# Pilot-operated four-way directional valve for large hydraulic presses

**Who needs it and why**
- Press builders and overhaul shops need one valve that sends pump oil to either end of a large cylinder and drains the other end to tank.
- A small remote valve commands it through two pilot lines. There is no electricity at the valve.

**Performance**
- 750 L/min, with oil no faster than 9 m/s anywhere inside, to limit heat and noise.
- 210 bar at any port, pilots included; 315 bar proof.
- Full shift at 5 bar of pilot pressure without main flow.
- At 210 bar of pilot pressure, a shift takes 20 to 100 ms. Faster hammers the pipes.
- With both pilots vented, it returns by itself within 0.5 s to a centre position with all four ports shut.
- Leakage from the pump port at centre: at most 5 L/min at 210 bar, VG 32 oil, 40 °C. Separate valves hold loads.
- One million shifts a year for ten years.
- Mineral oil up to 70 °C, filtered only to 35 microns; oil spray and dust outside.

**Must fit**
- Four 2 inch lines with 100 mm square flanges, each on four 5/8-11 UNC screws on a 73 mm square. Work lines leave at the front, pump and tank lines at the rear.
- Pilot fittings from above, 9/16-18, SAE J1926-1. Some customers will order other pilot threads on the same stocked valve.
- A flat machine bed, with the machine's own 5/8 inch socket screws driven from above. The hole pattern is open.
- Service staff read each pilot pressure and bleed air with the valve in place.

**Size and mass**
- Within 600 mm long, 280 mm front to back and 260 mm high.
- At most 95 kg, for workshop hoists.

**Commercial**
- 300 a year.
- Factory cost at most €1,500, with tooling spread over three years.

## Design

**What 750 L/min and 210 bar ask for**

750 L/min is 0.0125 m³/s, so 9 m/s needs about 1,390 mm² everywhere along each path. Pressure can reach any passage, so I treat the tank side like the pump side.

The first choice is how to switch the oil. Four poppets would seal tighter, but each needs a seat of about 42 mm, its own cover and extra pilot logic to work from two lines. The brief allows leakage at centre and caps the cost, so I take one sliding spool. It joins pump to one work port and the other work port to tank in a single motion.

A 57 mm bore with a 32 mm spool waist leaves π/4 × (57² − 32²) = 1,750 mm², or 7.2 m/s. A 50 mm spool with the same waist would leave 1,160 mm² and run at 10.8 m/s.

**Five rings and four flanges**

Along the bore I put ring galleries in the order tank, A, pump, B, tank. A and B sit 113 mm apart, which leaves 13 mm between their 100 mm flanges, and each port runs straight back into its ring. At the rear, P stands above T on the centreline. Side by side, P would sit behind a work gallery, and its duct would have to dodge sideways to the middle ring. Stacked, P slopes down to the middle ring, and a low 43 mm bridge joins the two tank rings behind the bore. T sits 57 mm above the bed, so its flange clears the bed by 7 mm.

A plain steel block round the same port faces, 354 × 238 × 227 mm, weighs 150 kg. The passages remove only about 3 litres, or 24 kg, so it fails the 95 kg limit. A cored sand casting puts metal only where it is needed. Over 900 valves in three years, each €9,000 of patterns and core boxes adds €10 a valve, out of €1,500 at most.

I choose ductile iron EN-GJS-500-7. Inside, 9.5 mm of iron parts the rings from the pilot drillings. Above these drillings it is 8 mm. Round the cored passages the thinnest iron towards the outside is 12.0 mm, between the tank bridge and a flange screw hole; the outer wall behind the tank duct is 12.9 mm. There the plain hoop stress is 21 × 25 / 12.9 = 41 MPa. Where passages meet it is higher: I estimate 116 MPa at 210 bar and 174 MPa at proof, against a yield of about 300, still to be tested.

The mould parts level with the top of the feet, and the walls have 1° of draft. Three cores form the bore, tank and pressure passages. Cast edges are too rough to meter oil, so the A and B rings are machined to 34 mm wide and 66 mm across. The bore is bored from both ends, then ground through in one holding. The foot holes lie 90.5 mm from the centreline, outside the 75 mm half-width of the main body, so a key reaches the screws from above.

**Shut at centre, gentle on opening**

Each inner land covers its port by 5 mm on both sides. Then comes a 3 mm taper at 10°, which opens π × 57 × sin 10° = 31 mm² per millimetre, against 179 for a square edge. Another 10 mm opens the full ring, 1,790 mm². That makes the stroke 18 mm each way.

The spool is ground 0.02 mm smaller than its own bore. If pressure swells the bore by another 0.01 mm a side, the radial gap is 0.02 mm. Over 4.5 mm of sealing length, πDc³p/(12μL) gives 1.2 L/min an edge, so 2.4 L/min from the pump port with the spool concentric. Fine ring grooves even out the pressure round the lands. With 35 micron dirt in the oil I want a hard surface, so the spool is 16MnCr5: turned, case hardened and ground.

**Finding centre without matched springs**

Two springs simply pushing against each other would set the centre by their balance. A 5 % difference on 550 N moves the spool 27.5 / (2 × 23.9) = 0.6 mm. Instead, each spring presses a washer that stops on the housing, and the spool's shoulders are exactly as far apart as the two washer seats. One captive spring at one end would also centre, but it needs two different end covers. Two alike covers share one pattern, which suits the cost aim.

The springs have 6.5 mm wire, 64 mm outside diameter and four active coils, for 23.9 N/mm. Compressed 23 mm at rest they give 550 N, and 980 N at full stroke, still 9 mm from solid. The spool's end area is 2,550 mm², so 980 N needs 3.8 bar.

At 210 bar the pilot pushes with 53.5 kN. The spool's end stub lands on the cover floor, so the spring never takes that load.

**Pilot oil from the top to the ends**

The pilot ports sit in a small steel top cover, milled from C45 bar. Another thread then means another small block, with the same housing. From there, 9 mm drillings lead down to 14 mm drillings that run out to the end faces. A plugged gauge port on the housing taps each pilot line, and a plug on top of each end cover bleeds its chamber. A plugged test drilling into the pump gallery lies under the top cover.

A 4 mm hole in each end cover sets the speed. The stroke displaces 2,550 × 18 = 46 cm³. Two such holes in series at 210 bar pass about 1.17 L/s, so a shift takes about 40 ms. On return the springs make about 3 bar, and the stroke takes about 0.33 s.

**Closing the ends**

The end covers are sand-cast grey iron EN-GJL-300. The cover and pilot seals together load one cover with about 136 kN at 210 bar, or 34 kN a screw. A 3/4-10 screw tightened to 500 N m holds about 500 / (0.2 × 0.01905) = 131 kN. It engages 28.7 mm of iron, 1.5 diameters. The chamber floor takes a pulse at every shift, so its root has a 5 mm radius. I estimate a stress range of 115 MPa there, against about 165 that the iron bears for good.

The four screws stand on a square, so without a key a fitter could turn a cover. It would lose the pilot connection and leave the pilot drilling without its seal, and oil at up to 210 bar could spray from the joint. An 8 mm dowel pin in each end face therefore lets the cover on one way only, with the bleed plug up. The pin stands 30 mm proud and meets solid iron on a turned cover, so the screws, which reach 28.7 mm past the joint, can't catch. Its hole in the cover is 9 mm wide and leaves the fit to the screws.

I buy the screws, lock washers, plugs, dowel pins, rivets and nitrile O-rings. The face rings are squeezed by 24 % and are slightly larger than their recesses, so they stay in while a cover is offered up. The castings and top cover are painted outside, with seal faces and threads masked.

**Order of assembly**

The dowel pins are pressed in first. The test and gauge plugs follow, then the spool. The ends are closed one after the other: a washer and a spring on the stub, then the end cover with its plug and seals fitted. Its screws reach their threads before the spring bears, so they draw the cover down evenly. The top cover and the riveted aluminium identification plate come last.

**Check against the brief**

- **Oil speed:** 8.7 m/s by calculation against 9 allowed, but not yet shown for ducts as cast. If the 46 mm passages of A and B simply ran into their 30 mm wide rings, only about 1,250 mm² would be open and oil would run at 10 m/s. The velocity head would rise from 0.33 to 0.44 bar. So each of these rings reaches out to its port with a duct 50 mm high, as the P and T rings do. Less its rounded corners, the duct opens 30 × 50 − 55 = 1,445 mm² for 8.7 m/s, and it leaves the housing as long as it is. The first castings must be measured there, as a duct 1 mm too narrow would all but use up the margin. If the foundry can't hold 29 mm, the ducts must be drawn wider. Elsewhere the ducts have 1,445 mm² or more, 8.7 m/s.
- **210 bar and 315 bar proof:** to be tested.
- **Shift at 5 bar:** the springs need 3.8 bar, which leaves about 300 N for friction. To be tested. Large main flow will ask for more pilot pressure; how much has to be worked out before release.
- **Shift and return times:** 40 ms and 0.33 s by calculation, plus what the pilot lines and friction add. To be tested.
- **All ports shut at centre:** met, with 5 mm of overlap at each edge.
- **Leakage:** 2.4 L/min concentric. At centre the bore carries no pressure round the outer lands and doesn't swell there, so they let the spool move only 0.01 mm aside in the 0.02 mm gap. That makes at most 2.4 × (1 + 1.5 × 0.5²) = 3.3 L/min, against 5 allowed. A spool ground 0.025 mm smaller than its bore would use up the limit, so the drawing must keep the clearance below that. To be tested, also for a spool that sticks.
- **Ten million shifts:** to be tested, above all on the cover floors and springs. The springs' fatigue stress must be worked out first.
- **Oil and surroundings:** nitrile seals suit mineral oil at 70 °C, and the hard spool and paint are meant to resist the dirt. Wear and jamming are to be tested.
- **Flanges, pilot threads, bed screws, gauge and bleed points:** met, with 5/8-11 threads on 73 mm squares, 9/16-18 pilot ports, 17.5 mm foot holes for the 15.9 mm screws, and a gauge port and bleed plug for each pilot line, all reached from outside.
- **Size:** met, at 508 × 238 × 228 mm within 600 × 280 × 260 mm.
- **Mass:** estimated at 83 kg of the 95 kg allowed, to be weighed.
- **Cost:** not costed. The single spool, the sand castings and the shared end cover serve it, but whether the valve stays under €1,500 with its tooling must be worked out before release.

Some weak spots remain. The bleed ports' 16 mm spot faces take only their own plugs, not standard fittings. They must be widened if the buyer wants bleed hoses, which is still to be asked. The top pad has no drain, so it can't carry a pilot valve. The casting's risers are dressed by hand, also under the plate.

design.py (build123d, millimetres) builds the pieces and their assembly, and ends with product, the parts list, where each made piece names the folder of its shop programs. Its other words: bodies: what moves as one, the first standing still; joins: how the copies of a body hold; joints: a tree, each at 0 in the pose drawn; holds_by: the pair that keeps a setting, or hand, or load; stops: copies that meet at the end of a range; followers: pushed along until they touch; springs: their two ends; order: each copy with the way it comes from, and how far; show: about six seconds of the product at work; yearly: how many are made in a year; spec: the ratings, loads, sizes and flows of such a product.

FILE: design.py
"""Pilot-operated four-way spool valve, 2 inch, flanged, spring-centred, all ports shut at centre."""
import math
from collections import namedtuple

from build123d import *


INCH = 25.4
RATED_BAR = 210

# Threads: major diameter, pitch, tap drill, depth of full thread, depth of drill, mouth, depth of the sealing cone
Thread = namedtuple("Thread", "d pitch drill full drilled mouth seat", defaults=[0])
COVER_THREAD = Thread(19.05, INCH / 10, 16.5, 30, 40.5, 20)  # 3/4-10 UNC
FLANGE_THREAD = Thread(15.88, INCH / 11, 13.5, 30, 39.5, 18)  # 5/8-11 UNC
TOP_THREAD = Thread(6.35, INCH / 20, 5.1, 13, 19, 7)  # 1/4-20 UNC
TAPER_THREAD = Thread(7.94, INCH / 27, 6, 9.6, 63, 8.5)  # 1/16-27 NPTF, tapered 1:16; drawn plain like all threads
SAE4 = Thread(11.11, INCH / 20, 9.9, 11.5, 38, 12.45, 2.4)  # SAE J1926-1 port, 7/16-20 UNF
SAE6 = Thread(14.29, INCH / 18, 12.9, 12.7, 19, 15.7, 2.5)  # SAE J1926-1 port, 9/16-18 UNF
SEAT_ANGLE, TAP_LEAD = 12, 2.5  # the ports' sealing cone; the pitches that a tap runs on past the full thread

# Nitrile O-rings to AS568: bore, cord, diameter and depth of the recess, whose outer wall grips the ring
Ring = namedtuple("Ring", "bore cord recess depth", defaults=[0, 0])
COVER_RING, COVER_GROOVE_W = Ring(82.14, 3.53, 88.5, 2.7), 4.7
PILOT_RING = Ring(15.54, 2.62, 20.6, 2)
TOP_RING = Ring(12.37, 2.62, 17.45, 2)
SAE4_RING = Ring(8.92, 1.83)
SAE6_RING = Ring(11.89, 1.98)

# Body casting, sized at its parting, which is level with the top of the feet
AXIS_Z, PARTING_Z, DRAFT, STOCK, FLAT_STOCK = 95, 46, 1, 6, 3
BODY_L, BODY_W, BODY_H, SHOULDER_R = 354, 150, 146, 20
END_X, TOP_Z = BODY_L / 2, AXIS_Z + BODY_H / 2
BLEND_R, EDGE_R, SEAM_R = 12, 5, 4
PAD_L, PAD_H, FRONT_Y = 227, 111, -116
HUMP_Z, HUMP_FRONT, HUMP_REAR, HUMP_R = 196, -47, 40, 10
TOWER_W, TOWER_Z, TOWER_LEAN, TOWER_BLEND, REAR_Y = 115, (3, 227), 43, 18, 122
BOSS_X, BOSS_W, BOSS_Z = 29, 43, 188
FOOT_X, FOOT_L, FOOT_Y, FOOT_R, FOOT_BLEND = 132, 79, (50, 111), 19, 8  # the rear feet mirror the front ones
FOOT_BOLTS, FOOT_HOLE, FOOT_SPOT, SPOT_DEPTH = (304, 181), 17.5, 1.25 * INCH, 2  # for the machine's own 5/8 inch socket screws
BELLY_L, BELLY_Y, BELLY_Z, BELLY_R, BELLY_EDGE = 282, (20, 99), (10, 90), 28, 8  # round the tank bridge
PANEL, PANEL_H = 20, 1  # cast panels for the port letters
PANELS = [(-82, -97, AXIS_Z + PAD_H / 2), (82, -97, AXIS_Z + PAD_H / 2), (0, 106, TOWER_Z[1])]

# Main ports, each a face for a 2 inch square four-bolt pipe flange
PORT_D, PORT_PITCH, FLANGE_BOLTS = 2 * INCH, 113, 73
PORT_DEPTH = {"A": 64, "B": 64, "P": 54, "T": 54}
WORK_X = PORT_PITCH / 2
T_Z = 57  # tank port at the rear, pressure port above it
P_Z = T_Z + PORT_PITCH

# Cored galleries in the order T, A, P, B, T, with places across the bore as (y, z)
GALLERY_W, GALLERY_D, GALLERY_AT, GALLERY_R, TANK_X = 30, 90, (-8, 92), 8, 106
PASSAGE_D, PASSAGE_BEYOND = 46, 12
DUCT_W, P_DUCT, BRIDGE_D, BRIDGE_AT = 50, ((12, 95), (74, 167)), 43, (61, 53)
WORK_DUCT = ((-56, 95), (-8, 95))  # opens the rings of A and B to the full height of their ports

# Bore, spool and centring
BORE_D, CLEARANCE, STROKE, OVERLAP = 57, 0.02, 18, 5  # each spool is ground to suit its bore
THROTTLE_L, THROTTLE_ANGLE = 3, 10  # tapers beyond the overlap, which open and shut each path gently
LEAD_L, LEAD_ANGLE = 2, 30  # lead-in on the bore's mouths and the outer lands
METER_W, METER_D = 34, 66
CHAMBER_D, SEAT_DEPTH, CHAMBER_DEPTH = 74, 19, 52
FLOOR_R = 5  # the root of each cover's floor bears every pilot pulse, and centres the spring
SEAT_X, FLOOR_X = END_X - SEAT_DEPTH, END_X + CHAMBER_DEPTH
SPOOL_D, SPOOL_END = BORE_D - CLEARANCE, FLOOR_X - STROKE
LAND_W = METER_W + 2 * (OVERLAP + THROTTLE_L)
LANDS = [(WORK_X - LAND_W / 2, WORK_X + LAND_W / 2), (TANK_X + GALLERY_W / 2, SEAT_X)]
WAIST_D, WAIST_R, STUB_D, STUB_R, STUB_CHAMFER = 32, 4, 46, 0.8, 1
HOLLOW_D, HOLLOW_DEPTH, CENTRE_D = 32, 20, 35  # the hollow's mouth is the 60 degree centre for grinding
GROOVE_W, GROOVE_DEPTH, GROOVE_ROWS = 0.5, 0.5, [(6.5, 7), (5, 6)]  # pitch and count on an inner and an outer land; one in each overlap
WASHER_D, WASHER_BORE, WASHER_T, WASHER_CHAMFER = 72, 47, 5, 0.5
SPRING_D, SPRING_WIRE, SPRING_COILS, SPRING_FREE = CHAMBER_D - 2 * FLOOR_R, 6.5, 4, 89  # the cover screws catch before the spring bears
SPRING_FITTED = FLOOR_X - SEAT_X - WASHER_T

# Pilot drillings
PILOT_X, PILOT_Z, PILOT_D, PILOT_LONG_D = 15, 153, 9, 14
LINK_D, LINK_AT = 4, 53.5  # the link in each end cover is the orifice that damps the shift

# Test tapping of P in the top pad, plugged under the top cover
TAPER_PLUG_Y, TAPER_CBORE, TAPER_CBORE_DEPTH, TAPER_PROUD = -18, 11, 3, 1  # wrench tight, the plug stands so far above the counterbore's floor

# Gauge ports of the pilot lines, with the spot face of SAE J1926-1
GAUGE_SPOT, GAUGE_B = 25, (BOSS_X, -71, 164)
GAUGE_A, GAUGE_LINK_D = (-100, 71.5, 137), 7

# End cover
COVER_W, COVER_T, COVER_EDGE_R, COVER_BOLTS, COVER_HOLE, COVER_SPOT = 146, 32, 2, 106, 20, 34
CUP_D, CUP_END, CUP_BLEND = 115, 77, 5
BLEED_AT, BLEED_SPOT, BLEED_SUNK = 15, 16, 2  # this spot face only takes the plug's round head

# Dowel pin in each end face, prouder than the cover screws reach, so that a turned cover can't be screwed on
DOWEL_AT, DOWEL_D, DOWEL_L, DOWEL_PROUD, DOWEL_DEPTH, DOWEL_CHAMFER, DOWEL_HOLE = (30, -62), 8, 40, 30, 11, 1, 9

# Top cover
LID_L, LID_W, LID_T, LID_R, LID_EDGE = 92, 64, 27, 2, 0.5
LID_BOLTS, LID_HOLE, LID_CBORE, LID_CBORE_DEPTH = (58, 43), 7, 11, 6.5

# Identification plate
PLATE_X, PLATE_L, PLATE_W, PLATE_T, PLATE_R, PLATE_HOLE = 134, 70, 90, 1, 1, 3.6
RIVETS, RIVET_D, RIVET_L, RIVET_HEAD, RIVET_DEPTH = (52, 74), 3, 6, (5.2, 1.8), 7

# Bought screws and plugs: length, head diameter, head height, key, and a plug's neck
Screw = namedtuple("Screw", "length head high key neck", defaults=[0])
COVER_SCREW = Screw(63.5, 28.6, 19.05, 15.88)
TOP_SCREW = Screw(31.75, 9.5, 6.35, 4.76)
SAE4_PLUG = Screw(9.1, 14.3, 2.8, 4.76, 9.3)
SAE6_PLUG = Screw(9.9, 17.5, 2.8, 6.35, 12.3)
TAPER_PLUG = Screw(7.9, 0, 0, 3.97)
KNURLS, KNURL_R, KNURL_DEPTH, KNURL_FROM = 48, 2, 0.15, 5  # the straight knurl on the cover screws' heads
LOCK_BORE, LOCK_D, LOCK_T, LOCK_GAP = 19.4, 32.2, 4.8, 1.5

# Seats: the z of each points out of the metal
UP, DOWN = (Align.CENTER, Align.CENTER, Align.MIN), (Align.CENTER, Align.CENTER, Align.MAX)
FORWARD, REARWARD = Rot(90, 0, 0), Rot(-90, 0, 0)
PARTING = Plane.XY.offset(PARTING_Z)
ENDS = [Plane((s * END_X, 0, AXIS_Z), x_dir=(0, s, 0), z_dir=(s, 0, 0)).location for s in (-1, 1)]
PORTS = {"A": Pos(-WORK_X, FRONT_Y, AXIS_Z) * FORWARD, "B": Pos(WORK_X, FRONT_Y, AXIS_Z) * FORWARD,
         "P": Pos(0, REAR_Y, P_Z) * REARWARD, "T": Pos(0, REAR_Y, T_Z) * REARWARD}
GAUGES = [Pos(GAUGE_A) * REARWARD, Pos(GAUGE_B) * FORWARD]
BLEED = Pos(0, COVER_W / 2 - BLEED_SUNK, BLEED_AT) * REARWARD
PILOTS = [(-PILOT_X, 0), (PILOT_X, 0)]


def corners(length, width):
    return [(i * length / 2, j * width / 2) for i, j in ((-1, -1), (1, -1), (1, 1), (-1, 1))]


def point(diameter):
    """The length of a carbide drill's point."""
    return diameter / 2 / math.tan(math.radians(70))


def rise(length, angle):
    """How far a taper rises over its length."""
    return length * math.tan(math.radians(angle))


def tap_depth(thread):
    return thread.full + TAP_LEAD * thread.pitch


def tapped(thread):
    """The room of a tapped hole below z = 0, with its chamfer and a port's sealing cone."""
    r, mouth, drill, deep = thread.d / 2, thread.mouth / 2, thread.drill / 2, tap_depth(thread)
    foot = mouth - rise(thread.seat, SEAT_ANGLE)
    cone = [(foot, -thread.seat)] if thread.seat else []
    with BuildPart() as room:
        with BuildSketch(Plane.XZ):
            Polygon((0, 0), (0, -thread.drilled - point(thread.drill)), (drill, -thread.drilled), (drill, -deep),
                    (r, -deep), (r, r - foot - thread.seat), *cone, (mouth, 0), align=None)
        revolve(axis=Axis.Z)
    return room.part


def gauge_link(gauge):
    """The slanted drilling from the middle of a gauge port to the axis of its pilot drilling: its start and its way."""
    start = (gauge * Pos(0, 0, -SAE6.full / 2)).position
    return start, Vector(start.X, 0, PILOT_Z) - start


def sink(diameter, depth):
    """A plain hole below each place."""
    Cylinder(diameter / 2, depth, align=DOWN, mode=Mode.SUBTRACT)


def drilling(diameter, depth):
    """A drilled hole below each place, with the drill's point."""
    sink(diameter, depth)
    with Locations(Pos(0, 0, -depth) * Rot(180, 0, 0)):
        Cone(diameter / 2, 0, point(diameter), align=UP, mode=Mode.SUBTRACT)


def spot_face(diameter, room=40):
    """A flat seat at each place, cleared above."""
    Cylinder(diameter / 2, room, align=UP, mode=Mode.SUBTRACT)


def lump(length, ys, z, x=0, corner=0, edge=0, along=None):
    """A drafted block from the parting to z, with rounded corners and far edges."""
    with BuildPart() as block:
        with BuildSketch(PARTING) as plan:
            with Locations((x, sum(ys) / 2)):
                Rectangle(length, abs(ys[1] - ys[0]))
            if corner:
                fillet(plan.vertices(), corner)
        extrude(amount=z - PARTING_Z)
        draft(block.faces().sort_by(Axis.Z)[1:-1], PARTING, math.copysign(DRAFT, z - PARTING_Z))
        if edge:
            rim = block.faces().sort_by(Axis.Z)[-1 if z > PARTING_Z else 0].edges()
            fillet(rim.filter_by(along) if along else rim, edge)
    return block.part


def feet(z):
    return [lump(FOOT_L, [j * y for y in FOOT_Y], z, i * FOOT_X, FOOT_R) for i in (-1, 1) for j in (-1, 1)]


def barrel(z):
    return lump(BODY_L + 2 * STOCK, (-BODY_W / 2, BODY_W / 2), z, edge=SHOULDER_R, along=Axis.X)


def port_pad(z):
    return lump(PAD_L, (FRONT_Y - STOCK, 0), z, edge=EDGE_R, along=Axis.Y)


def belly(z):
    return lump(BELLY_L, BELLY_Y, z, corner=BELLY_R, edge=BELLY_EDGE)


def blended(first, *lumps):
    """Lumps on one side of the parting, each with the radius of the fillet along its seam."""
    with BuildPart() as half:
        add(first)
        for part, radius in lumps:
            add(part)
            fillet([e for e in half.edges(Select.NEW) if abs(e.center().Z - PARTING_Z) > 0.01], radius)
    return half.part


def tower():
    """The rear port block, which slopes down to the hump under the top cover."""
    with BuildPart() as block:
        add(lump(TOWER_W, (0, REAR_Y + STOCK), TOWER_Z[1]))
        split(bisect_by=Plane(Pos(0, HUMP_REAR, HUMP_Z + FLAT_STOCK) * Rot(-90 - TOWER_LEAN, 0, 0)))
        fillet(block.edges().group_by(Axis.Z)[-1].sort_by(Axis.Y)[0], HUMP_R)
        high = block.edges().filter_by_position(Axis.Z, TOP_Z, TOWER_Z[1] + 1)
        fillet([e for e in high if abs(e.center().X) > 1], EDGE_R)
        add(lump(TOWER_W, (HUMP_FRONT, BELLY_Y[1]), HUMP_Z + FLAT_STOCK, corner=HUMP_R))
    return block.part


def boss():
    with BuildPart() as block:
        add(lump(BOSS_W, (-BODY_W / 2, 0), BOSS_Z, BOSS_X))
        fillet([e for e in block.edges() if e.center().Z > PARTING_Z + 1 and e.center().Y < HUMP_FRONT / 2], SEAM_R)
    return block.part


def body_outside():
    """The body as cast, without its galleries; ends, port faces, top pad and soles carry stock."""
    cope = blended(barrel(TOP_Z), (port_pad(AXIS_Z + PAD_H / 2), BLEND_R), (tower(), TOWER_BLEND),
                   (belly(BELLY_Z[1]), BLEND_R), (boss(), EDGE_R))
    heel = lump(TOWER_W, (HUMP_REAR, REAR_Y + STOCK), TOWER_Z[0], edge=EDGE_R)
    drag = blended(barrel(TOP_Z - BODY_H), (port_pad(AXIS_Z - PAD_H / 2), SEAM_R), (belly(BELLY_Z[0]), SEAM_R),
                   (heel, BLEND_R), *[(foot, SEAM_R) for foot in feet(-FLAT_STOCK)])
    with BuildPart() as coves:  # where the walls run out onto the feet
        with Locations(PARTING):
            Box(2 * BODY_L, 2 * BODY_L, FOOT_BLEND, align=DOWN)
        add(cope)
        fillet(coves.faces().filter_by(Axis.Z).sort_by(Axis.Z)[1].inner_wires()[0].edges(), FOOT_BLEND)
        add(Part(feet(PARTING_Z + 2 * FOOT_BLEND)), mode=Mode.INTERSECT)
    with BuildPart() as casting:
        add([cope, coves.part, drag])
        with Locations(*PANELS):
            Box(PANEL, PANEL, PANEL_H, align=UP)
    return casting.part


def gallery(x, duct=None):
    """A ring round the bore, with the duct that leaves it."""
    with BuildPart() as room:
        with BuildSketch(Plane.YZ.offset(x)) as section:
            with Locations(GALLERY_AT):
                Circle(GALLERY_D / 2)
            if duct:
                SlotArc(Edge.make_line(*duct), DUCT_W)
        extrude(amount=GALLERY_W / 2, both=True)
        fillet([e for f in room.faces().filter_by(Axis.X) for e in f.edges()], GALLERY_R)
    return room.part


def galleries():
    """All cored rooms: five rings, the bridge between the tank rings, and a passage from each port."""
    with BuildPart() as rooms:
        add(gallery(0, P_DUCT))
        for side in (-1, 1):
            add([gallery(side * WORK_X, WORK_DUCT), gallery(side * TANK_X, (GALLERY_AT, BRIDGE_AT))])
        with Locations((0, *BRIDGE_AT)):
            Cylinder(BRIDGE_D / 2, 2 * TANK_X, rotation=(0, 90, 0))
        for name, port in PORTS.items():
            with BuildPart(mode=Mode.PRIVATE) as passage:
                Cylinder(PASSAGE_D / 2, PORT_DEPTH[name] + PASSAGE_BEYOND, align=DOWN)
                fillet(passage.edges().sort_by(Axis.Z)[0], GALLERY_R)
            add(port * passage.part)
    return rooms.part


def make_body():
    with BuildPart() as body:
        add(body_outside())
        with Locations((0, (FRONT_Y + REAR_Y) / 2, 0)):
            Box(BODY_L, REAR_Y - FRONT_Y, 2 * TOWER_Z[1], align=UP, mode=Mode.INTERSECT)
        with Locations((0, HUMP_REAR, HUMP_Z)):  # facing the top pad leaves a low step under the slope
            Box(BODY_L, BODY_W, 2 * FLAT_STOCK, align=(Align.CENTER, Align.MAX, Align.MIN), mode=Mode.SUBTRACT)
        add(galleries(), mode=Mode.SUBTRACT)
        with Locations(ENDS[0]):
            sink(BORE_D, BODY_L)
        with Locations(*ENDS):
            sink(CHAMBER_D, SEAT_DEPTH)
            with Locations((0, 0, -SEAT_DEPTH)):
                Cone(BORE_D / 2, BORE_D / 2 + rise(LEAD_L, LEAD_ANGLE), LEAD_L, align=DOWN, mode=Mode.SUBTRACT)
            with Locations((0, 0, WORK_X + METER_W / 2 - END_X)):
                sink(METER_D, METER_W)  # the metering edges of A and B
            with Locations(*corners(COVER_BOLTS, COVER_BOLTS)):
                add(tapped(COVER_THREAD), mode=Mode.SUBTRACT)
            with Locations((0, PILOT_Z - AXIS_Z)):
                drilling(PILOT_LONG_D, END_X - PILOT_X)
            with Locations(DOWEL_AT):
                drilling(DOWEL_D, DOWEL_DEPTH)
        for name, port in PORTS.items():
            with Locations(port):
                sink(PORT_D, PORT_DEPTH[name])
                with Locations(*corners(FLANGE_BOLTS, FLANGE_BOLTS)):
                    add(tapped(FLANGE_THREAD), mode=Mode.SUBTRACT)
        with Locations((0, 0, HUMP_Z)):
            with Locations(*PILOTS):
                drilling(PILOT_D, HUMP_Z - PILOT_Z)
            with Locations(*corners(*LID_BOLTS)):
                add(tapped(TOP_THREAD), mode=Mode.SUBTRACT)
            with Locations((0, TAPER_PLUG_Y, -TAPER_CBORE_DEPTH)):
                spot_face(TAPER_CBORE)
                add(tapped(TAPER_THREAD), mode=Mode.SUBTRACT)
        with Locations(*GAUGES):
            spot_face(GAUGE_SPOT)
            add(tapped(SAE6), mode=Mode.SUBTRACT)
        for start, way in map(gauge_link, GAUGES):
            with Locations(Plane(start, z_dir=-way)):
                sink(GAUGE_LINK_D, way.length)
        with Locations((0, 0, PARTING_Z - SPOT_DEPTH)), Locations(*corners(*FOOT_BOLTS)):
            spot_face(FOOT_SPOT)
            sink(FOOT_HOLE, PARTING_Z)
        with Locations((PLATE_X, 0, TOP_Z)), Locations(*corners(*RIVETS)):
            drilling(RIVET_D, RIVET_DEPTH)
    return body.part


def grooves():
    """Where the balancing grooves lie on one half of the spool."""
    return [sum(land) / 2 + pitch * (k - (count - 1) / 2) for land, (pitch, count) in zip(LANDS, GROOVE_ROWS) for k in range(count)]


def make_spool():
    with BuildPart() as spool:
        with BuildSketch(Plane.XZ) as half:
            Rectangle(WAIST_D / 2, SEAT_X, align=Align.MIN)
            (a, b), (c, d), r = *LANDS, SPOOL_D / 2
            throttle, lead = r - rise(THROTTLE_L, THROTTLE_ANGLE), r - rise(LEAD_L, LEAD_ANGLE)
            Polygon((0, a), (throttle, a), (r, a + THROTTLE_L), (r, b - THROTTLE_L), (throttle, b), (0, b), align=None)
            Polygon((0, c), (r, c), (r, d - LEAD_L), (lead, d), (0, d), align=None)
            fillet([v for v in half.vertices() if abs(v.X - WAIST_D / 2) < 0.01 and v.Y > 1], WAIST_R)
            with Locations((0, SEAT_X)):
                Rectangle(STUB_D / 2, SPOOL_END - SEAT_X, align=Align.MIN)
            root, tip = half.vertices().filter_by(lambda v: abs(v.X - STUB_D / 2) < 0.01).sort_by(Axis.Y)
            fillet(root, STUB_R)
            chamfer(half.vertices().sort_by_distance(tip)[0], STUB_CHAMFER)
            with Locations(*[(SPOOL_D / 2, z) for z in grooves()]):
                Rectangle(2 * GROOVE_DEPTH, GROOVE_W, mode=Mode.SUBTRACT)
        revolve(axis=Axis.Z)
        with Locations((0, 0, SPOOL_END)):
            sink(HOLLOW_D, HOLLOW_DEPTH)
            fillet(spool.edges(Select.LAST).filter_by(GeomType.CIRCLE).sort_by(Axis.Z)[0], STUB_R)
            Cone(HOLLOW_D / 2, CENTRE_D / 2, (CENTRE_D - HOLLOW_D) / 2 / math.tan(math.radians(30)), align=DOWN, mode=Mode.SUBTRACT)
        mirror(about=Plane.XY)
    return spool.part


def make_centring_washer():
    with BuildPart() as washer:
        with BuildSketch():
            Circle(WASHER_D / 2)
            Circle(WASHER_BORE / 2, mode=Mode.SUBTRACT)
        extrude(amount=WASHER_T)
        chamfer(washer.edges().filter_by(GeomType.CIRCLE), WASHER_CHAMFER)
    return washer.part


def make_centring_spring():
    """A coil, drawn as the tube that it fills when fitted"""
    with BuildPart() as spring:
        with BuildSketch():
            Circle(SPRING_D / 2)
            Circle(SPRING_D / 2 - SPRING_WIRE, mode=Mode.SUBTRACT)
        extrude(amount=SPRING_FITTED)
    return spring.part


def cover_outside(stock=0):
    """The end cover as cast, without its chamber; stock lies under the joint face."""
    with BuildPart() as cover:
        with BuildSketch(Plane.XY.offset(-stock)):
            RectangleRounded(COVER_W, COVER_W, SHOULDER_R)
        extrude(amount=COVER_T + stock)
        draft(cover.faces().sort_by(Axis.Z)[1:-1], Plane.XY, DRAFT)
        fillet(cover.faces().sort_by(Axis.Z)[-1].edges(), COVER_EDGE_R)
        with Locations((0, 0, COVER_T)):
            high = CUP_END - COVER_T
            Cone(CUP_D / 2, CUP_D / 2 - high * math.tan(math.radians(DRAFT)), high, align=UP)
        fillet(cover.faces().filter_by(Axis.Z).sort_by(Axis.Z)[1].inner_wires()[0].edges(), CUP_BLEND)
        fillet(cover.faces().sort_by(Axis.Z)[-1].edges(), COVER_EDGE_R)
    return cover.part

def make_end_cover():
    with BuildPart() as cover:
        add(cover_outside())
        with Locations(Rot(0, 180, 0)):
            sink(CHAMBER_D, CHAMBER_DEPTH)  # its floor stops the spool
            fillet(cover.edges(Select.LAST).sort_by(Axis.Z)[-1], FLOOR_R)
            with Locations((0, PILOT_Z - AXIS_Z)):
                sink(PILOT_RING.recess, PILOT_RING.depth)
            with Locations((0, LINK_AT)):
                drilling(LINK_D, BLEED_AT)
        with BuildSketch():
            Circle(COVER_RING.recess / 2)
            Circle(COVER_RING.recess / 2 - COVER_GROOVE_W, mode=Mode.SUBTRACT)
        extrude(amount=COVER_RING.depth, mode=Mode.SUBTRACT)
        with Locations(BLEED):
            spot_face(BLEED_SPOT)
            add(tapped(SAE4), mode=Mode.SUBTRACT)
        with Locations((0, 0, COVER_T - SPOT_DEPTH)), Locations(*corners(COVER_BOLTS, COVER_BOLTS)):
            spot_face(COVER_SPOT)
            sink(COVER_HOLE, COVER_T)
        with Locations((*DOWEL_AT, COVER_T)):
            sink(DOWEL_HOLE, COVER_T)
    return cover.part

def make_top_cover():
    with BuildPart() as lid:
        with BuildSketch():
            RectangleRounded(LID_L, LID_W, LID_R)
        extrude(amount=LID_T)
        chamfer(lid.edges().filter_by(Plane.XY), LID_EDGE)
        with Locations((0, 0, LID_T)):
            with Locations(*corners(*LID_BOLTS)):
                CounterBoreHole(LID_HOLE / 2, LID_CBORE / 2, LID_CBORE_DEPTH)
            with Locations(*PILOTS):
                add(tapped(SAE6), mode=Mode.SUBTRACT)
                sink(PILOT_D, LID_T)
        with Locations(Rot(180, 0, 0)), Locations(*PILOTS):
            sink(TOP_RING.recess, TOP_RING.depth)
    return lid.part


def make_identification_plate():
    with BuildPart() as plate:
        with BuildSketch():
            RectangleRounded(PLATE_L, PLATE_W, PLATE_R)
            with Locations(*corners(*RIVETS)):
                Circle(PLATE_HOLE / 2, mode=Mode.SUBTRACT)
        extrude(amount=PLATE_T)
    return plate.part


def make_screw(size, thread, knurled=False):
    """A socket screw or plug; z = 0 is the face that bears."""
    with BuildPart() as screw:
        Cylinder(thread.d / 2, size.length, align=DOWN)
        chamfer(screw.edges().sort_by(Axis.Z)[0], thread.pitch / 2)
        if size.neck:
            sink(thread.d, thread.seat)
            Cylinder(size.neck / 2, thread.seat, align=DOWN)
        if size.head:
            Cylinder(size.head / 2, size.high, align=UP)
            chamfer(screw.edges().sort_by(Axis.Z)[-1], size.high / 12)
        if knurled:
            with BuildSketch(Plane.XY.offset(KNURL_FROM)), PolarLocations(size.head / 2 + KNURL_R - KNURL_DEPTH, KNURLS):
                Circle(KNURL_R)
            extrude(amount=size.high, mode=Mode.SUBTRACT)
        with BuildSketch(Plane.XY.offset(size.high)):
            RegularPolygon(size.key / 2, 6, major_radius=False)
        extrude(amount=-0.7 * size.key, mode=Mode.SUBTRACT)
    return screw.part


def make_lock_washer():
    """A split spring washer, pressed flat by its screw."""
    with BuildPart() as washer:
        with BuildSketch():
            Circle(LOCK_D / 2)
            Circle(LOCK_BORE / 2, mode=Mode.SUBTRACT)
            Rectangle(LOCK_D, LOCK_GAP, align=(Align.MAX, Align.CENTER), mode=Mode.SUBTRACT)
        extrude(amount=LOCK_T)
    return washer.part


def make_drive_rivet():
    with BuildPart() as rivet:
        across, high = RIVET_HEAD
        radius = (across**2 / 4 + high**2) / (2 * high)
        with Locations((0, 0, high - radius)):
            Sphere(radius)
        split(bisect_by=Plane.XY)
        Cylinder(RIVET_D / 2, RIVET_L, align=DOWN)  # the three raised grooves that grip the hole are left off
    return rivet.part


def make_dowel_pin():
    with BuildPart() as pin:
        Cylinder(DOWEL_D / 2, DOWEL_L, align=DOWN)
        chamfer(pin.edges().filter_by(GeomType.CIRCLE), DOWEL_CHAMFER)
    return pin.part


def make_o_ring(ring):
    with BuildPart() as seal:
        Torus((ring.bore + ring.cord) / 2, ring.cord / 2)
    return seal.part


if __name__ == "__main__":
    washer, spring, cover = make_centring_washer(), make_centring_spring(), make_end_cover()
    cover_screw, top_screw = make_screw(COVER_SCREW, COVER_THREAD, knurled=True), make_screw(TOP_SCREW, TOP_THREAD)
    bleed_plug, gauge_plug = make_screw(SAE4_PLUG, SAE4), make_screw(SAE6_PLUG, SAE6)
    lock_washer, rivet, dowel = make_lock_washer(), make_drive_rivet(), make_dowel_pin()
    cover_ring, pilot_ring, top_ring, bleed_ring, gauge_ring = map(make_o_ring, (COVER_RING, PILOT_RING, TOP_RING, SAE4_RING, SAE6_RING))
    bolt_seats = [end * Pos(x, y, COVER_T - SPOT_DEPTH) for end in ENDS for x, y in corners(COVER_BOLTS, COVER_BOLTS)]
    assembly = Compound(children=[
        Location() * make_body(),  # Body-1
        Location((0, 0, AXIS_Z), (0, 90, 0)) * make_spool(),  # Spool-1
        *[end * Pos(0, 0, -SEAT_DEPTH) * washer for end in ENDS],  # Centring washer
        *[end * Pos(0, 0, WASHER_T - SEAT_DEPTH) * spring for end in ENDS],  # Centring spring
        *[end * cover for end in ENDS],  # End cover
        *[end * Pos(0, 0, COVER_RING.depth / 2) * cover_ring for end in ENDS],  # Cover O-ring
        *[end * Pos(0, PILOT_Z - AXIS_Z, PILOT_RING.depth / 2) * pilot_ring for end in ENDS],  # Pilot O-ring
        *[seat * lock_washer for seat in bolt_seats],  # Lock washer
        *[seat * Pos(0, 0, LOCK_T) * cover_screw for seat in bolt_seats],  # Cover screw
        *[end * BLEED * bleed_plug for end in ENDS],  # Bleed plug
        *[end * BLEED * Pos(0, 0, -SAE4.seat / 2) * bleed_ring for end in ENDS],  # Bleed O-ring
        *[gauge * gauge_plug for gauge in GAUGES],  # Gauge plug
        *[gauge * Pos(0, 0, -SAE6.seat / 2) * gauge_ring for gauge in GAUGES],  # Gauge O-ring
        Location((0, TAPER_PLUG_Y, HUMP_Z - TAPER_CBORE_DEPTH + TAPER_PROUD)) * make_screw(TAPER_PLUG, TAPER_THREAD),  # Taper plug-1
        Location((0, 0, HUMP_Z)) * make_top_cover(),  # Top cover-1
        *[Pos(x, y, HUMP_Z + TOP_RING.depth / 2) * top_ring for x, y in PILOTS],  # Top O-ring
        *[Pos(x, y, HUMP_Z + LID_T - LID_CBORE_DEPTH) * top_screw for x, y in corners(*LID_BOLTS)],  # Top screw
        Location((PLATE_X, 0, TOP_Z)) * make_identification_plate(),  # Identification plate-1
        *[Pos(PLATE_X + x, y, TOP_Z + PLATE_T) * rivet for x, y in corners(*RIVETS)],  # Drive rivet
        *[end * Pos(*DOWEL_AT, DOWEL_PROUD) * dowel for end in ENDS],  # Dowel pin
    ])


def copies(piece, *numbers):
    return [f"{piece}-{n}" for n in numbers]


def bought_screw(name, size, thread, material="alloy steel 42CrMo4"):
    """The hardened ones are coated with zinc flake, which "zinc steel" stands for"""
    threads = [{"male": True, "d": thread.d, "pitch": thread.pitch, "from": [0, 0, -thread.seat], "to": [0, 0, -size.length]}]
    return {"bought": name, "material": material, "finish": "zinc steel", "threads": threads}


def bought_ring(ring):
    return {"bought": f"ORING {ring.bore}x{ring.cord}", "material": "rubber NBR", "finish": "black rubber"}


def put(names, way, travel):
    return {"put": names, "from": way, "travel": travel}


def plug_steps(kind, n, way):
    """The O-ring goes over the thread onto the plug's neck, and both are screwed in."""
    steps = [{"put": [f"{kind} plug-{n}"]}, put([f"{kind} O-ring-{n}"], [-v for v in way], 15)]
    return [{"group": f"{kind} {n}", "steps": steps}, put([f"@{kind} {n}"], way, 30)]


def end_steps(n, side):
    """Closes one end of the body."""
    out, bolts = [side, 0, 0], range(4 * n - 3, 4 * n + 1)
    return [put([f"Centring washer-{n}"], out, 60), put([f"Centring spring-{n}"], out, 60),
            {"group": f"cover {n}", "steps": [{"put": [f"End cover-{n}"]}, *plug_steps("Bleed", n, [0, 0, 1]),
                                              put([f"Cover O-ring-{n}", f"Pilot O-ring-{n}"], [-side, 0, 0], 10)]},
            put([f"@cover {n}"], out, 70), put(copies("Lock washer", *bolts), out, 60), put(copies("Cover screw", *bolts), out, 90)]


def flow(start, end, opened):
    inside = lambda port: list((PORTS[port] * Pos(0, 0, -5)).position)
    return {"of": "hydraulic oil", "bar": RATED_BAR, "in": inside(start), "out": inside(end), "open": {"spool": opened}, "shut": {"spool": 0}}


PAINT = "#c8cacb paint"  # outside only: seal faces, threads and all that the oil wets stay bare
SIDES = {1: -1, 2: 1}  # the A end and the B end
product = {
    "name": "Pilot-operated four-way hydraulic spool valve, 2 inch, flanged",
    "yearly": 300,
    "pieces": {
        "Body": {"folder": "body", "material": "ductile iron", "finish": PAINT},  # EN-GJS-500-7
        "Spool": {"folder": "spool", "material": "case-hardening steel 16MnCr5", "finish": "steel"},
        "Centring washer": {"folder": "centring_washer", "material": "steel C45", "finish": "steel"},
        "Centring spring": {"folder": "centring_spring", "material": "spring steel", "finish": "steel"},
        "End cover": {"folder": "end_cover", "material": "cast iron", "finish": PAINT},  # grey iron EN-GJL-300
        "Top cover": {"folder": "top_cover", "material": "steel C45", "finish": PAINT},
        "Identification plate": {"folder": "identification_plate", "material": "aluminium 5052-H32", "finish": "aluminium"},
        "Cover screw": bought_screw("socket cap screw 3/4-10 UNC x 2 1/2, ASME B18.3", COVER_SCREW, COVER_THREAD),
        "Top screw": bought_screw("socket cap screw 1/4-20 UNC x 1 1/4, ASME B18.3", TOP_SCREW, TOP_THREAD),
        "Bleed plug": bought_screw("hollow hex plug 7/16-20, SAE J1926", SAE4_PLUG, SAE4, "free-cutting steel 11SMnPb30"),
        "Gauge plug": bought_screw("hollow hex plug 9/16-18, SAE J1926", SAE6_PLUG, SAE6, "free-cutting steel 11SMnPb30"),
        "Taper plug": bought_screw("dryseal socket pipe plug 1/16-27 NPTF", TAPER_PLUG, TAPER_THREAD),  # it seals by wedging in its taper
        "Lock washer": {"bought": "split lock washer 3/4, ASME B18.21.1", "material": "spring steel", "finish": "zinc steel"},
        "Drive rivet": {"bought": "round head grooved pin ISO 8746 3x6", "material": "cold-heading steel C10C", "finish": "zinc steel"},
        "Dowel pin": {"bought": "parallel pin ISO 2338 8 m6x40", "material": "free-cutting steel 11SMnPb30", "finish": "steel"},
        "Cover O-ring": bought_ring(COVER_RING), "Pilot O-ring": bought_ring(PILOT_RING), "Top O-ring": bought_ring(TOP_RING),
        "Bleed O-ring": bought_ring(SAE4_RING), "Gauge O-ring": bought_ring(SAE6_RING),
    },
    "bodies": {"housing": ["Body-1"], "spool": ["Spool-1"], **{f"washer {n}": [f"Centring washer-{n}"] for n in SIDES}},
    "joins": [[pin, "Body-1", "press"] for pin in copies("Drive rivet", 1, 2, 3, 4) + copies("Dowel pin", 1, 2)],
    # Pilot oil moves and holds the spool, and the springs centre it; spool and washers are also free to turn,
    # and each washer rides on its stub of the spool rather than on the housing
    "joints": [{"name": "spool", "type": "slide", "on": "housing", "moves": "spool", "at": [0, 0, AXIS_Z], "axis": [1, 0, 0],
                "range": [-STROKE, STROKE], "holds_by": "load"},
               *[{"name": f"washer {n}", "type": "slide", "on": "housing", "moves": f"washer {n}", "at": [s * SEAT_X, 0, AXIS_Z],
                  "axis": [s, 0, 0], "range": [0, STROKE]} for n, s in SIDES.items()]],
    "stops": [*[{"joint": "spool", "at": s * STROKE, "between": ["Spool-1", f"End cover-{n}"]} for n, s in SIDES.items()],
              *[{"joint": f"washer {n}", "at": 0, "between": [f"Centring washer-{n}", "Body-1"]} for n in SIDES]],
    "followers": [{"joint": f"washer {n}", "between": [f"Centring washer-{n}", "Spool-1"], "toward": -1} for n in SIDES],
    "springs": [{"copy": f"Centring spring-{n}", "from": [f"washer {n}", [s * (SEAT_X + WASHER_T), 0, AXIS_Z]],
                 "to": ["housing", [s * FLOOR_X, 0, AXIS_Z]]} for n, s in SIDES.items()],
    "order": [{"put": ["Body-1"]}, *[put([f"Dowel pin-{n}"], [s, 0, 0], 20) for n, s in SIDES.items()],
              put(["Taper plug-1"], [0, 0, 1], 20),
              *plug_steps("Gauge", 1, [0, 1, 0]), *plug_steps("Gauge", 2, [0, -1, 0]),
              put(["Spool-1"], [1, 0, 0], 2 * SPOOL_END), *end_steps(1, -1), *end_steps(2, 1),
              {"group": "lid", "steps": [{"put": ["Top cover-1"]}, put(copies("Top O-ring", 1, 2), [0, 0, -1], 10)]},
              put(["@lid"], [0, 0, 1], 40), put(copies("Top screw", 1, 2, 3, 4), [0, 0, 1], 45),
              put(["Identification plate-1"], [0, 0, 1], 10), put(copies("Drive rivet", 1, 2, 3, 4), [0, 0, 1], 15)],
    "show": [{"move": {"spool": at}, "seconds": 1.5} for at in (-STROKE, 0, STROKE, 0)],
    "spec": {"mates": [["Body-1", f"holes {FLANGE_BOLTS}"], ["Top cover-1", "9/16-18"]],
             "loads": [*[{"in": name, "bar": RATED_BAR} for name in ("Body-1", "End cover-1", "End cover-2", "Top cover-1")],
                       {"joint": "spool", "newtons": round(RATED_BAR / 10 * math.pi * SPOOL_D**2 / 4)}],  # full pilot pressure, against the stop
             "flows": [flow("P", "A", -STROKE), flow("B", "T", -STROKE), flow("P", "B", STROKE), flow("A", "T", STROKE),
                       *[{"of": "hydraulic oil", "bar": RATED_BAR, "in": [s * PILOT_X, 0, HUMP_Z + LID_T - 5],
                          "out": [s * (FLOOR_X - 5), 0, AXIS_Z]} for s in SIDES.values()]]},
}
